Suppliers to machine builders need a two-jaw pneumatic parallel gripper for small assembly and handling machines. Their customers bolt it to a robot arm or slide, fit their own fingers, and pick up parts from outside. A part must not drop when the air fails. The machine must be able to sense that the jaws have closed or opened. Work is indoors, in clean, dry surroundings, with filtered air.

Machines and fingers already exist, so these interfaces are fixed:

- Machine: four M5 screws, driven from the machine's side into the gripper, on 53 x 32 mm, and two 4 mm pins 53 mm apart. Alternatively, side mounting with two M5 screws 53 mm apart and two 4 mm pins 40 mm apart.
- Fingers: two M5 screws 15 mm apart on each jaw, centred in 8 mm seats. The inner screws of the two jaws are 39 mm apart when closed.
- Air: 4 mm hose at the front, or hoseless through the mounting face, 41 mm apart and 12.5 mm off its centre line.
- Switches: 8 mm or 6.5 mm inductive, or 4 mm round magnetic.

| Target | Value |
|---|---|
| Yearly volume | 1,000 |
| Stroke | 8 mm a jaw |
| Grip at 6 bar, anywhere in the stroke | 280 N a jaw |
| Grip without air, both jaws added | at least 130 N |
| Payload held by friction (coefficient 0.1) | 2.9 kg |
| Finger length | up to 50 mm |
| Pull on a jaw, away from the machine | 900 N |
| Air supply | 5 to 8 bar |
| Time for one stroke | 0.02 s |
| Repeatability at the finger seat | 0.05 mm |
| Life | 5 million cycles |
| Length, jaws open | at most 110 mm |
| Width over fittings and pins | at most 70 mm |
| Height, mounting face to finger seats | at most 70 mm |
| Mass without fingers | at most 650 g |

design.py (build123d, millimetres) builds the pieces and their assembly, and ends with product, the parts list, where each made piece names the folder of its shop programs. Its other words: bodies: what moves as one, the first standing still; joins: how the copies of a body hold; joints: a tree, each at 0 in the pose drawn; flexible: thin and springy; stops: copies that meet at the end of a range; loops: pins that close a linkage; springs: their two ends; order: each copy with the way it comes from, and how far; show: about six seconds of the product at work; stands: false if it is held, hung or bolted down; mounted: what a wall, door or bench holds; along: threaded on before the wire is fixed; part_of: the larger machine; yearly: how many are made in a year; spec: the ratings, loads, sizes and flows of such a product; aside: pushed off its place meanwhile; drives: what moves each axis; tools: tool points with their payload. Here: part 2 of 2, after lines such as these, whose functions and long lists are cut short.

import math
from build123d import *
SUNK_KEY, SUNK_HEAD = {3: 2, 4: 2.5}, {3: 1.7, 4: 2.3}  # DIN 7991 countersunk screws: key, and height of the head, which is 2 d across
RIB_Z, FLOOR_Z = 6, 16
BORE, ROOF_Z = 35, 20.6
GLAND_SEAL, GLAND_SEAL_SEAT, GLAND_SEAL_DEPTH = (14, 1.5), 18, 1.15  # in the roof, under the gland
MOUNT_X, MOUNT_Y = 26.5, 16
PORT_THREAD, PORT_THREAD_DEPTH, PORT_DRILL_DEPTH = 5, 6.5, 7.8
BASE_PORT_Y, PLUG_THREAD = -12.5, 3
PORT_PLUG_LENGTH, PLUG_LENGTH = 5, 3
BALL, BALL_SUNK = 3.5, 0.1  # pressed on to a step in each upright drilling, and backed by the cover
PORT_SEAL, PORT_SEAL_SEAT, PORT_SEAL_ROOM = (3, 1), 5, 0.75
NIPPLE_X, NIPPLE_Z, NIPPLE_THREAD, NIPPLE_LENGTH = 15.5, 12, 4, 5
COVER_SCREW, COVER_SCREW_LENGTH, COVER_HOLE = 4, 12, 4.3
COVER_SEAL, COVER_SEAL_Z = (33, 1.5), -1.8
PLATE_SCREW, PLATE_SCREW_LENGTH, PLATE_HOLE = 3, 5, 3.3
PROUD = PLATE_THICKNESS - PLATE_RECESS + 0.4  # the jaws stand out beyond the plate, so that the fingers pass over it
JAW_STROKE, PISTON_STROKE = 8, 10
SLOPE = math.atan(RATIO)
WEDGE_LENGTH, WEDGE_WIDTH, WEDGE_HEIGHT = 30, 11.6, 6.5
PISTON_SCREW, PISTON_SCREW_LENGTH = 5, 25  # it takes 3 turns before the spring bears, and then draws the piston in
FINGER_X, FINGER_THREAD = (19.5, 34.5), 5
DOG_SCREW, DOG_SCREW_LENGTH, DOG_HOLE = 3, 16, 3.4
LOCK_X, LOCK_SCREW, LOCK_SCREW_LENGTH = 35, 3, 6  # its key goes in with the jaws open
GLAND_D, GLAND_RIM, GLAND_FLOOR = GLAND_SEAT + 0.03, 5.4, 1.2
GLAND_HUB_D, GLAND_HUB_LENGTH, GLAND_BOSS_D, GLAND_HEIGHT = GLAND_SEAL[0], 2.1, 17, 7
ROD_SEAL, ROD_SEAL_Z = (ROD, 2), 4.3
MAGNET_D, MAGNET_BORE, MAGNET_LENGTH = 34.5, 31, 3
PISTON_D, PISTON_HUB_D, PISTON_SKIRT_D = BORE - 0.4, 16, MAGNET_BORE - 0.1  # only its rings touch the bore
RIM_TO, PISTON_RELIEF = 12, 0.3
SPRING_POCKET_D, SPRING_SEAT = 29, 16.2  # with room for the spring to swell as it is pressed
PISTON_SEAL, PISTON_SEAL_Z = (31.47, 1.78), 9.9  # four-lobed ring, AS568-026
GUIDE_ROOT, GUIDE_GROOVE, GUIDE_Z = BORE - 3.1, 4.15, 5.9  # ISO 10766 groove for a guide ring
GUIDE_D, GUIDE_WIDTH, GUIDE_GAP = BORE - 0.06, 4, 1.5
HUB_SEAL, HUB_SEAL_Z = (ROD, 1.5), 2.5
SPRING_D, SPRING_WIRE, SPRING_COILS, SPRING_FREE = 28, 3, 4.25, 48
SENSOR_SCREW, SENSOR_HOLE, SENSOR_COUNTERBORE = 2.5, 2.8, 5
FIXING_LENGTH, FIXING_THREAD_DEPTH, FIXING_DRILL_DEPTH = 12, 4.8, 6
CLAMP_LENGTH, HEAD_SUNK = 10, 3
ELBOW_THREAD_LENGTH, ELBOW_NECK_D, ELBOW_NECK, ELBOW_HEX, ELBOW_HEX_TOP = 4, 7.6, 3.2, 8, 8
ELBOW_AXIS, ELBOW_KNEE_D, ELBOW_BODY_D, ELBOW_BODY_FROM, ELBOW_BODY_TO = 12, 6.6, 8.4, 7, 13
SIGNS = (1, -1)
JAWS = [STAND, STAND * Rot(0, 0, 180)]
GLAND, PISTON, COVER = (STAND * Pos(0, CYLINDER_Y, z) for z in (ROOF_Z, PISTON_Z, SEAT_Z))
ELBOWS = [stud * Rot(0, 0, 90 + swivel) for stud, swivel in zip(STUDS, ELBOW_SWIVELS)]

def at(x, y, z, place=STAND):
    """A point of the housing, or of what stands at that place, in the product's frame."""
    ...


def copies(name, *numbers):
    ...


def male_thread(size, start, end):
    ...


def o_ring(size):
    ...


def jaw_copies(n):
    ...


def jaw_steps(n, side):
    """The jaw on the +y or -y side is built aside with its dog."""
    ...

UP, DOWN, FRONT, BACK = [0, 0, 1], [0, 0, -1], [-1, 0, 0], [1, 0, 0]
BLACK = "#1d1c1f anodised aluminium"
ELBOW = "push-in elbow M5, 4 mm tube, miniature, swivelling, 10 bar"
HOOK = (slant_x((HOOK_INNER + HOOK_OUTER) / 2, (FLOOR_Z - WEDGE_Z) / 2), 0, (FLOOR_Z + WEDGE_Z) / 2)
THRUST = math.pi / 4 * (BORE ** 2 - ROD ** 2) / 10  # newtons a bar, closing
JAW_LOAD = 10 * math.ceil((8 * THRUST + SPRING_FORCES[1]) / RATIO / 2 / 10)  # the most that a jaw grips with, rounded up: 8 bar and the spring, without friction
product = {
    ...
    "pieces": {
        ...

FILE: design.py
        "Closing spring": {"folder": "closing_spring", "material": "spring steel", "finish": "steel"},
        "Base cover": {"folder": "base_cover", "material": "aluminium 7075-T6", "finish": BLACK},
        "Top plate": {"folder": "top_plate", "material": "stainless steel 304", "finish": "stainless steel"},
        "Trip dog": {"folder": "trip_dog", "material": "free-cutting steel 11SMnPb30", "finish": "nickel"},
        "Dog spring": {"folder": "dog_spring", "material": "stainless steel 304", "finish": "stainless steel"},
        "Centring sleeve": {"folder": "centring_sleeve", "material": "bearing steel 100Cr6", "finish": "ground steel"},
        "Sensor mount": {"folder": "sensor_mount", "material": "acetal (POM)", "finish": "#1d1c1f plastic"},
        "Reducing sleeve": {"folder": "reducing_sleeve", "material": "acetal (POM)", "finish": "black plastic"},
        "Piston seal": {"bought": "X-ring seal {} x {}, NBR 70".format(*PISTON_SEAL), "material": "rubber NBR", "finish": "black rubber", "grams": 0.3},
        "Guide ring": {"bought": f"piston guide ring {BORE} x {GUIDE_ROOT:g} x {GUIDE_WIDTH}, split, bronze-filled PTFE", "material": "PTFE", "finish": "brown plastic",
                       "grams": 1.9, "flexible": True},
        "Rod seal": o_ring(ROD_SEAL),
        "Gland seal": o_ring(GLAND_SEAL),
        "Hub seal": o_ring(HUB_SEAL),
        "Cover seal": o_ring(COVER_SEAL),
        "Port seal": o_ring(PORT_SEAL),
        "Ring magnet": {"bought": f"ring magnet {MAGNET_D} x {MAGNET_BORE} x {MAGNET_LENGTH}, magnetised along, bonded neodymium", "material": "bonded neodymium",
                        "finish": "dark grey plastic", "grams": 3.2},
        "Piston screw": {"bought": f"ISO4762 M{PISTON_SCREW}x{PISTON_SCREW_LENGTH}", "finish": "blackened steel"},
        "Cover screw": {"bought": f"DIN 7991 countersunk socket screw M{COVER_SCREW}x{COVER_SCREW_LENGTH}", "material": "steel", "finish": "zinc steel", "grams": 1.4,
                        "threads": male_thread(COVER_SCREW, SUNK_HEAD[COVER_SCREW], COVER_SCREW_LENGTH)},
        "Plate screw": {"bought": f"DIN 7991 countersunk socket screw M{PLATE_SCREW}x{PLATE_SCREW_LENGTH}", "material": "stainless steel", "finish": "stainless steel", "grams": 0.4,
                        "threads": male_thread(PLATE_SCREW, SUNK_HEAD[PLATE_SCREW], PLATE_SCREW_LENGTH)},
        "Setting screw": {"bought": f"ISO4762 M{DOG_SCREW}x{DOG_SCREW_LENGTH}", "finish": "zinc steel"},
        "Lock screw": {"bought": f"ISO4026 M{LOCK_SCREW}x{LOCK_SCREW_LENGTH}", "finish": "zinc steel"},
        "Mount screw": {"bought": f"ISO4762 M{SENSOR_SCREW}x{FIXING_LENGTH}", "finish": "zinc steel"},
        "Clamp screw": {"bought": f"ISO4762 M{SENSOR_SCREW}x{CLAMP_LENGTH}", "finish": "zinc steel"},
        "Port plug": {"bought": f"ISO4026 M{PORT_THREAD}x{PORT_PLUG_LENGTH}", "finish": "zinc steel"},
        "Air plug": {"bought": f"ISO4026 M{PLUG_THREAD}x{PLUG_LENGTH}", "finish": "zinc steel"},
        "Sealing ball": {"bought": f"BALL {BALL}", "finish": "steel"},
        "Grease nipple": {"bought": "funnel grease nipple M4, flush, DIN 3405 D", "material": "steel", "finish": "zinc steel", "grams": 0.4,
                          "threads": male_thread(NIPPLE_THREAD, 0, NIPPLE_LENGTH)},
        "Base dowel": {"bought": "hardened dowel pin 4 m6 x 20, steel, ISO 8734", "material": "hardened steel, 60 HRC", "finish": "ground steel", "grams": 1.97},
        "Back dowel": {"bought": "hardened dowel pin 4 m6 x 10, steel, ISO 8734", "material": "hardened steel, 60 HRC", "finish": "ground steel", "grams": 0.98},
        "Elbow stud": {"bought": ELBOW, "material": "brass", "finish": "nickel", "grams": 3.3, "threads": male_thread(PORT_THREAD, 0, ELBOW_THREAD_LENGTH)},
        "Elbow seal": {"bought": ELBOW, "material": "rubber NBR", "finish": "black rubber", "grams": 0.02},
        "Elbow body": {"bought": ELBOW, "material": "pbt", "finish": "black plastic", "grams": 0.8},
        "Elbow ferrule": {"bought": ELBOW, "material": "brass", "finish": "nickel", "grams": 0.2},
        "Elbow ring": {"bought": ELBOW, "material": "pom", "finish": "#2a8fe0 plastic", "grams": 0.2},
        "Type label": {"bought": "self-adhesive label 16 x 11, blank", "material": "PET", "finish": "white plastic", "grams": 0.04},
    },
    "bodies": {
        "housing": ["Housing-1"],
        "piston": ["Piston-1", "Wedge-1", "Piston screw-1", "Piston seal-1", "Guide ring-1", "Hub seal-1", "Ring magnet-1"],
        "jaw 1": jaw_copies(1),
        "jaw 2": jaw_copies(2),
    },
    "joins": [
        ["Ring magnet-1", "Piston-1", "glue"],
        ["Type label-1", "Housing-1", "glue"],
        *[[copy, "Housing-1", "press"] for copy in ["Rod gland-1", *copies("Sealing ball", 1, 2)]],
        *[[f"Elbow ferrule-{n}", f"Elbow body-{n}", "press"] for n in (1, 2)],
        *[[f"Reducing sleeve-{n}", f"Sensor mount-{n}", "clamp"] for n in (1, 2)],
        *[[dowel, "Housing-1", "press"] for dowel in copies("Base dowel", 1, 2) + copies("Back dowel", 1, 2)],
        # The sleeves are a push fit that grease holds until the fingers are screwed on
        *[[f"Centring sleeve-{n}", f"Jaw-{(n + 1) // 2}", "rests"] for n in (1, 2, 3, 4)],
    ],
    "joints": [
        {"name": "piston", "type": "slide", "on": "housing", "moves": "piston", "at": at(0, 0, 0, PISTON), "axis": DOWN, "range": [0, PISTON_STROKE]},
        *[{"name": f"jaw {n}", "type": "slide", "on": "housing", "moves": f"jaw {n}", "at": at(MOUNT_X, 0, (RIB_Z + FLOOR_Z) / 2, JAWS[n - 1]),
           "axis": [0, side, 0], "range": [0, JAW_STROKE]} for n, side in enumerate(SIGNS, 1)],
    ],
    "loops": [{"between": [f"jaw {n}", "piston"], "type": "slot", "at": at(*HOOK, JAWS[n - 1]), "axis": BACK,
               "along": [0, side * math.sin(SLOPE), math.cos(SLOPE)]} for n, side in enumerate(SIGNS, 1)],
    "stops": [
        {"joint": "piston", "at": 0, "between": ["Piston-1", "Base cover-1"]},
        {"joint": "piston", "at": PISTON_STROKE, "between": ["Piston-1", "Rod gland-1"]},
    ],
    "springs": [
        {"copy": "Closing spring-1", "from": ["housing", at(0, 0, GLAND_FLOOR, GLAND)], "to": ["piston", at(0, 0, SPRING_SEAT, PISTON)]},
    ],
    # The only supply is air, 5 to 8 bar from an outside 5/2 valve: the elbow at +y opens, the one at -y closes. Vented, the spring closes.
    # Rated and peak are the air's closing thrust at 6 and 8 bar, to which the spring adds; with 199 N of spring it grips with 280 N a jaw.
    # Opening, the air's 577 N at 6 bar work against the spring, and leave 378 to 254 N; 5 bar still leave 158 N.
    "drives": [{"joint": "piston", "by": ["Housing-1", "Piston-1"], "rated": round(6 * THRUST), "peak": round(8 * THRUST), "speed": 500}],
    "tools": [{"on": "Jaw-1", "at": at(sum(FINGER_X) / 2, 0, -PROUD), "payload_kg": 2.9}],
    "order": [
        {"put": ["Housing-1"]},
        {"put": copies("Sealing ball", 1, 2), "from": UP, "travel": 10},
        {"put": copies("Port plug", 1, 2) + ["Grease nipple-2"], "from": BACK, "travel": 10},
        {"put": ["Grease nipple-1"], "from": FRONT, "travel": 10},
        {"group": "gland", "steps": [
            {"put": ["Rod gland-1"]},
            {"put": ["Rod seal-1"], "from": UP, "travel": 10},
            {"put": ["Gland seal-1"], "from": DOWN, "travel": 10}]},
        {"put": ["@gland"], "from": UP, "travel": 45},
        jaw_steps(1, 1),
        jaw_steps(2, -1),
        {"put": ["@jaw 1"], "from": [0, 1, 0], "travel": 50},
        {"put": ["@jaw 2"], "from": [0, -1, 0], "travel": 50},
        {"put": ["Wedge-1"], "from": DOWN, "travel": 50,
         "aside": {copy: [0, side * WEDGE_LENGTH / 2, 0] for n, side in enumerate(SIGNS, 1) for copy in jaw_copies(n)[:5]}},
        {"put": ["Top plate-1"], "from": DOWN, "travel": 10},
        {"put": copies("Plate screw", 1, 2, 3, 4), "from": DOWN, "travel": 15},
        {"put": ["Closing spring-1"], "from": UP, "travel": 45},
        {"group": "piston", "steps": [
            {"put": ["Piston-1"]},
            {"put": ["Ring magnet-1"], "from": DOWN, "travel": 15},
            {"put": ["Hub seal-1"], "from": DOWN, "travel": 10},
            {"put": ["Guide ring-1"], "from": UP, "travel": 20},
            {"put": ["Piston seal-1"], "from": UP, "travel": 15}]},
        # One hand holds the jaws shut, and with them the wedge. The piston is laid on the free spring, and its screw draws it in.
        {"put": ["@piston"], "from": UP, "travel": 30},
        {"put": ["Piston screw-1"], "from": UP, "travel": 40},
        {"put": copies("Port seal", 1, 2), "from": UP, "travel": 10},
        {"group": "cover", "steps": [
            {"put": ["Base cover-1"]},
            {"put": ["Cover seal-1"], "from": DOWN, "travel": 10},
            {"put": copies("Air plug", 1, 2), "from": UP, "travel": 10}]},
        {"put": ["@cover"], "from": UP, "travel": 15},
        {"put": copies("Cover screw", 1, 2, 3, 4), "from": UP, "travel": 20},
        *[step for n, side in enumerate(SIGNS, 1) for step in (
            {"put": [f"Sensor mount-{n}"], "from": [0, side, 0], "travel": 15},
            {"put": copies("Mount screw", 2 * n - 1, 2 * n), "from": [0, side, 0], "travel": 20})],
        {"put": copies("Reducing sleeve", 1, 2), "from": UP, "travel": 35},
        *[{"put": [f"Clamp screw-{n}"], "from": [0, side, 0], "travel": 15} for n, side in enumerate(SIGNS, 1)],
        {"put": copies("Base dowel", 1, 2), "from": UP, "travel": 15},
        {"put": copies("Back dowel", 1, 2), "from": BACK, "travel": 15},
        {"put": copies("Centring sleeve", 1, 2, 3, 4), "from": DOWN, "travel": 10},
        {"put": ["Type label-1"], "from": FRONT, "travel": 10},
        *[{"put": [f"Elbow {part}-{n}" for part in ("stud", "seal", "body", "ferrule", "ring")], "from": FRONT, "travel": 15} for n in (1, 2)],
    ],
    "show": [
        {"move": {"piston": PISTON_STROKE}, "seconds": 1.5},
        {"move": {"piston": 0}, "seconds": 1.5},
        {"move": {"piston": PISTON_STROKE}, "seconds": 1},
        {"move": {"piston": PISTON_STROKE / 2}, "seconds": 1},
        {"move": {"piston": 0}, "seconds": 1},
    ],
    "part_of": "robot arm",
    "stands": False,
    "mounted": ["Housing-1"],
    "spec": {
        "grams": 580,
        "mates": [["Housing-1", "M5"], ["Jaw-1", "M5"], ["Jaw-2", "M5"]],
        "work": [{"drive": "piston", "by": "fluid", "out": "jaw 1", "travel": JAW_STROKE, "newtons": 280, "rated": round(6 * THRUST)}],
        "loads": [
            {"in": "Housing-1", "bar": 8},
            *[{"on": f"Jaw-{n}", "newtons": 900, "way": DOWN, "at": at(MOUNT_X, 0, -PROUD, JAWS[n - 1])} for n in (1, 2)],
            *[{"joint": f"jaw {n}", "newtons": JAW_LOAD} for n in (1, 2)],
        ],
        "flows": [
            {"of": "air", "bar": 8, "in": at(ELBOW_BODY_FROM, 0, ELBOW_AXIS, ELBOWS[0]), "out": at(-(BORE + PISTON_SKIRT_D) / 4, 0, RIM_TO + 2 * PISTON_RELIEF, PISTON)},
            {"of": "air", "bar": 8, "in": at(ELBOW_BODY_FROM, 0, ELBOW_AXIS, ELBOWS[1]), "out": at(0, (BORE + SPRING_D) / 4, (GLAND_RIM + GLAND_HEIGHT) / 2, GLAND)},
        ],
    },
}
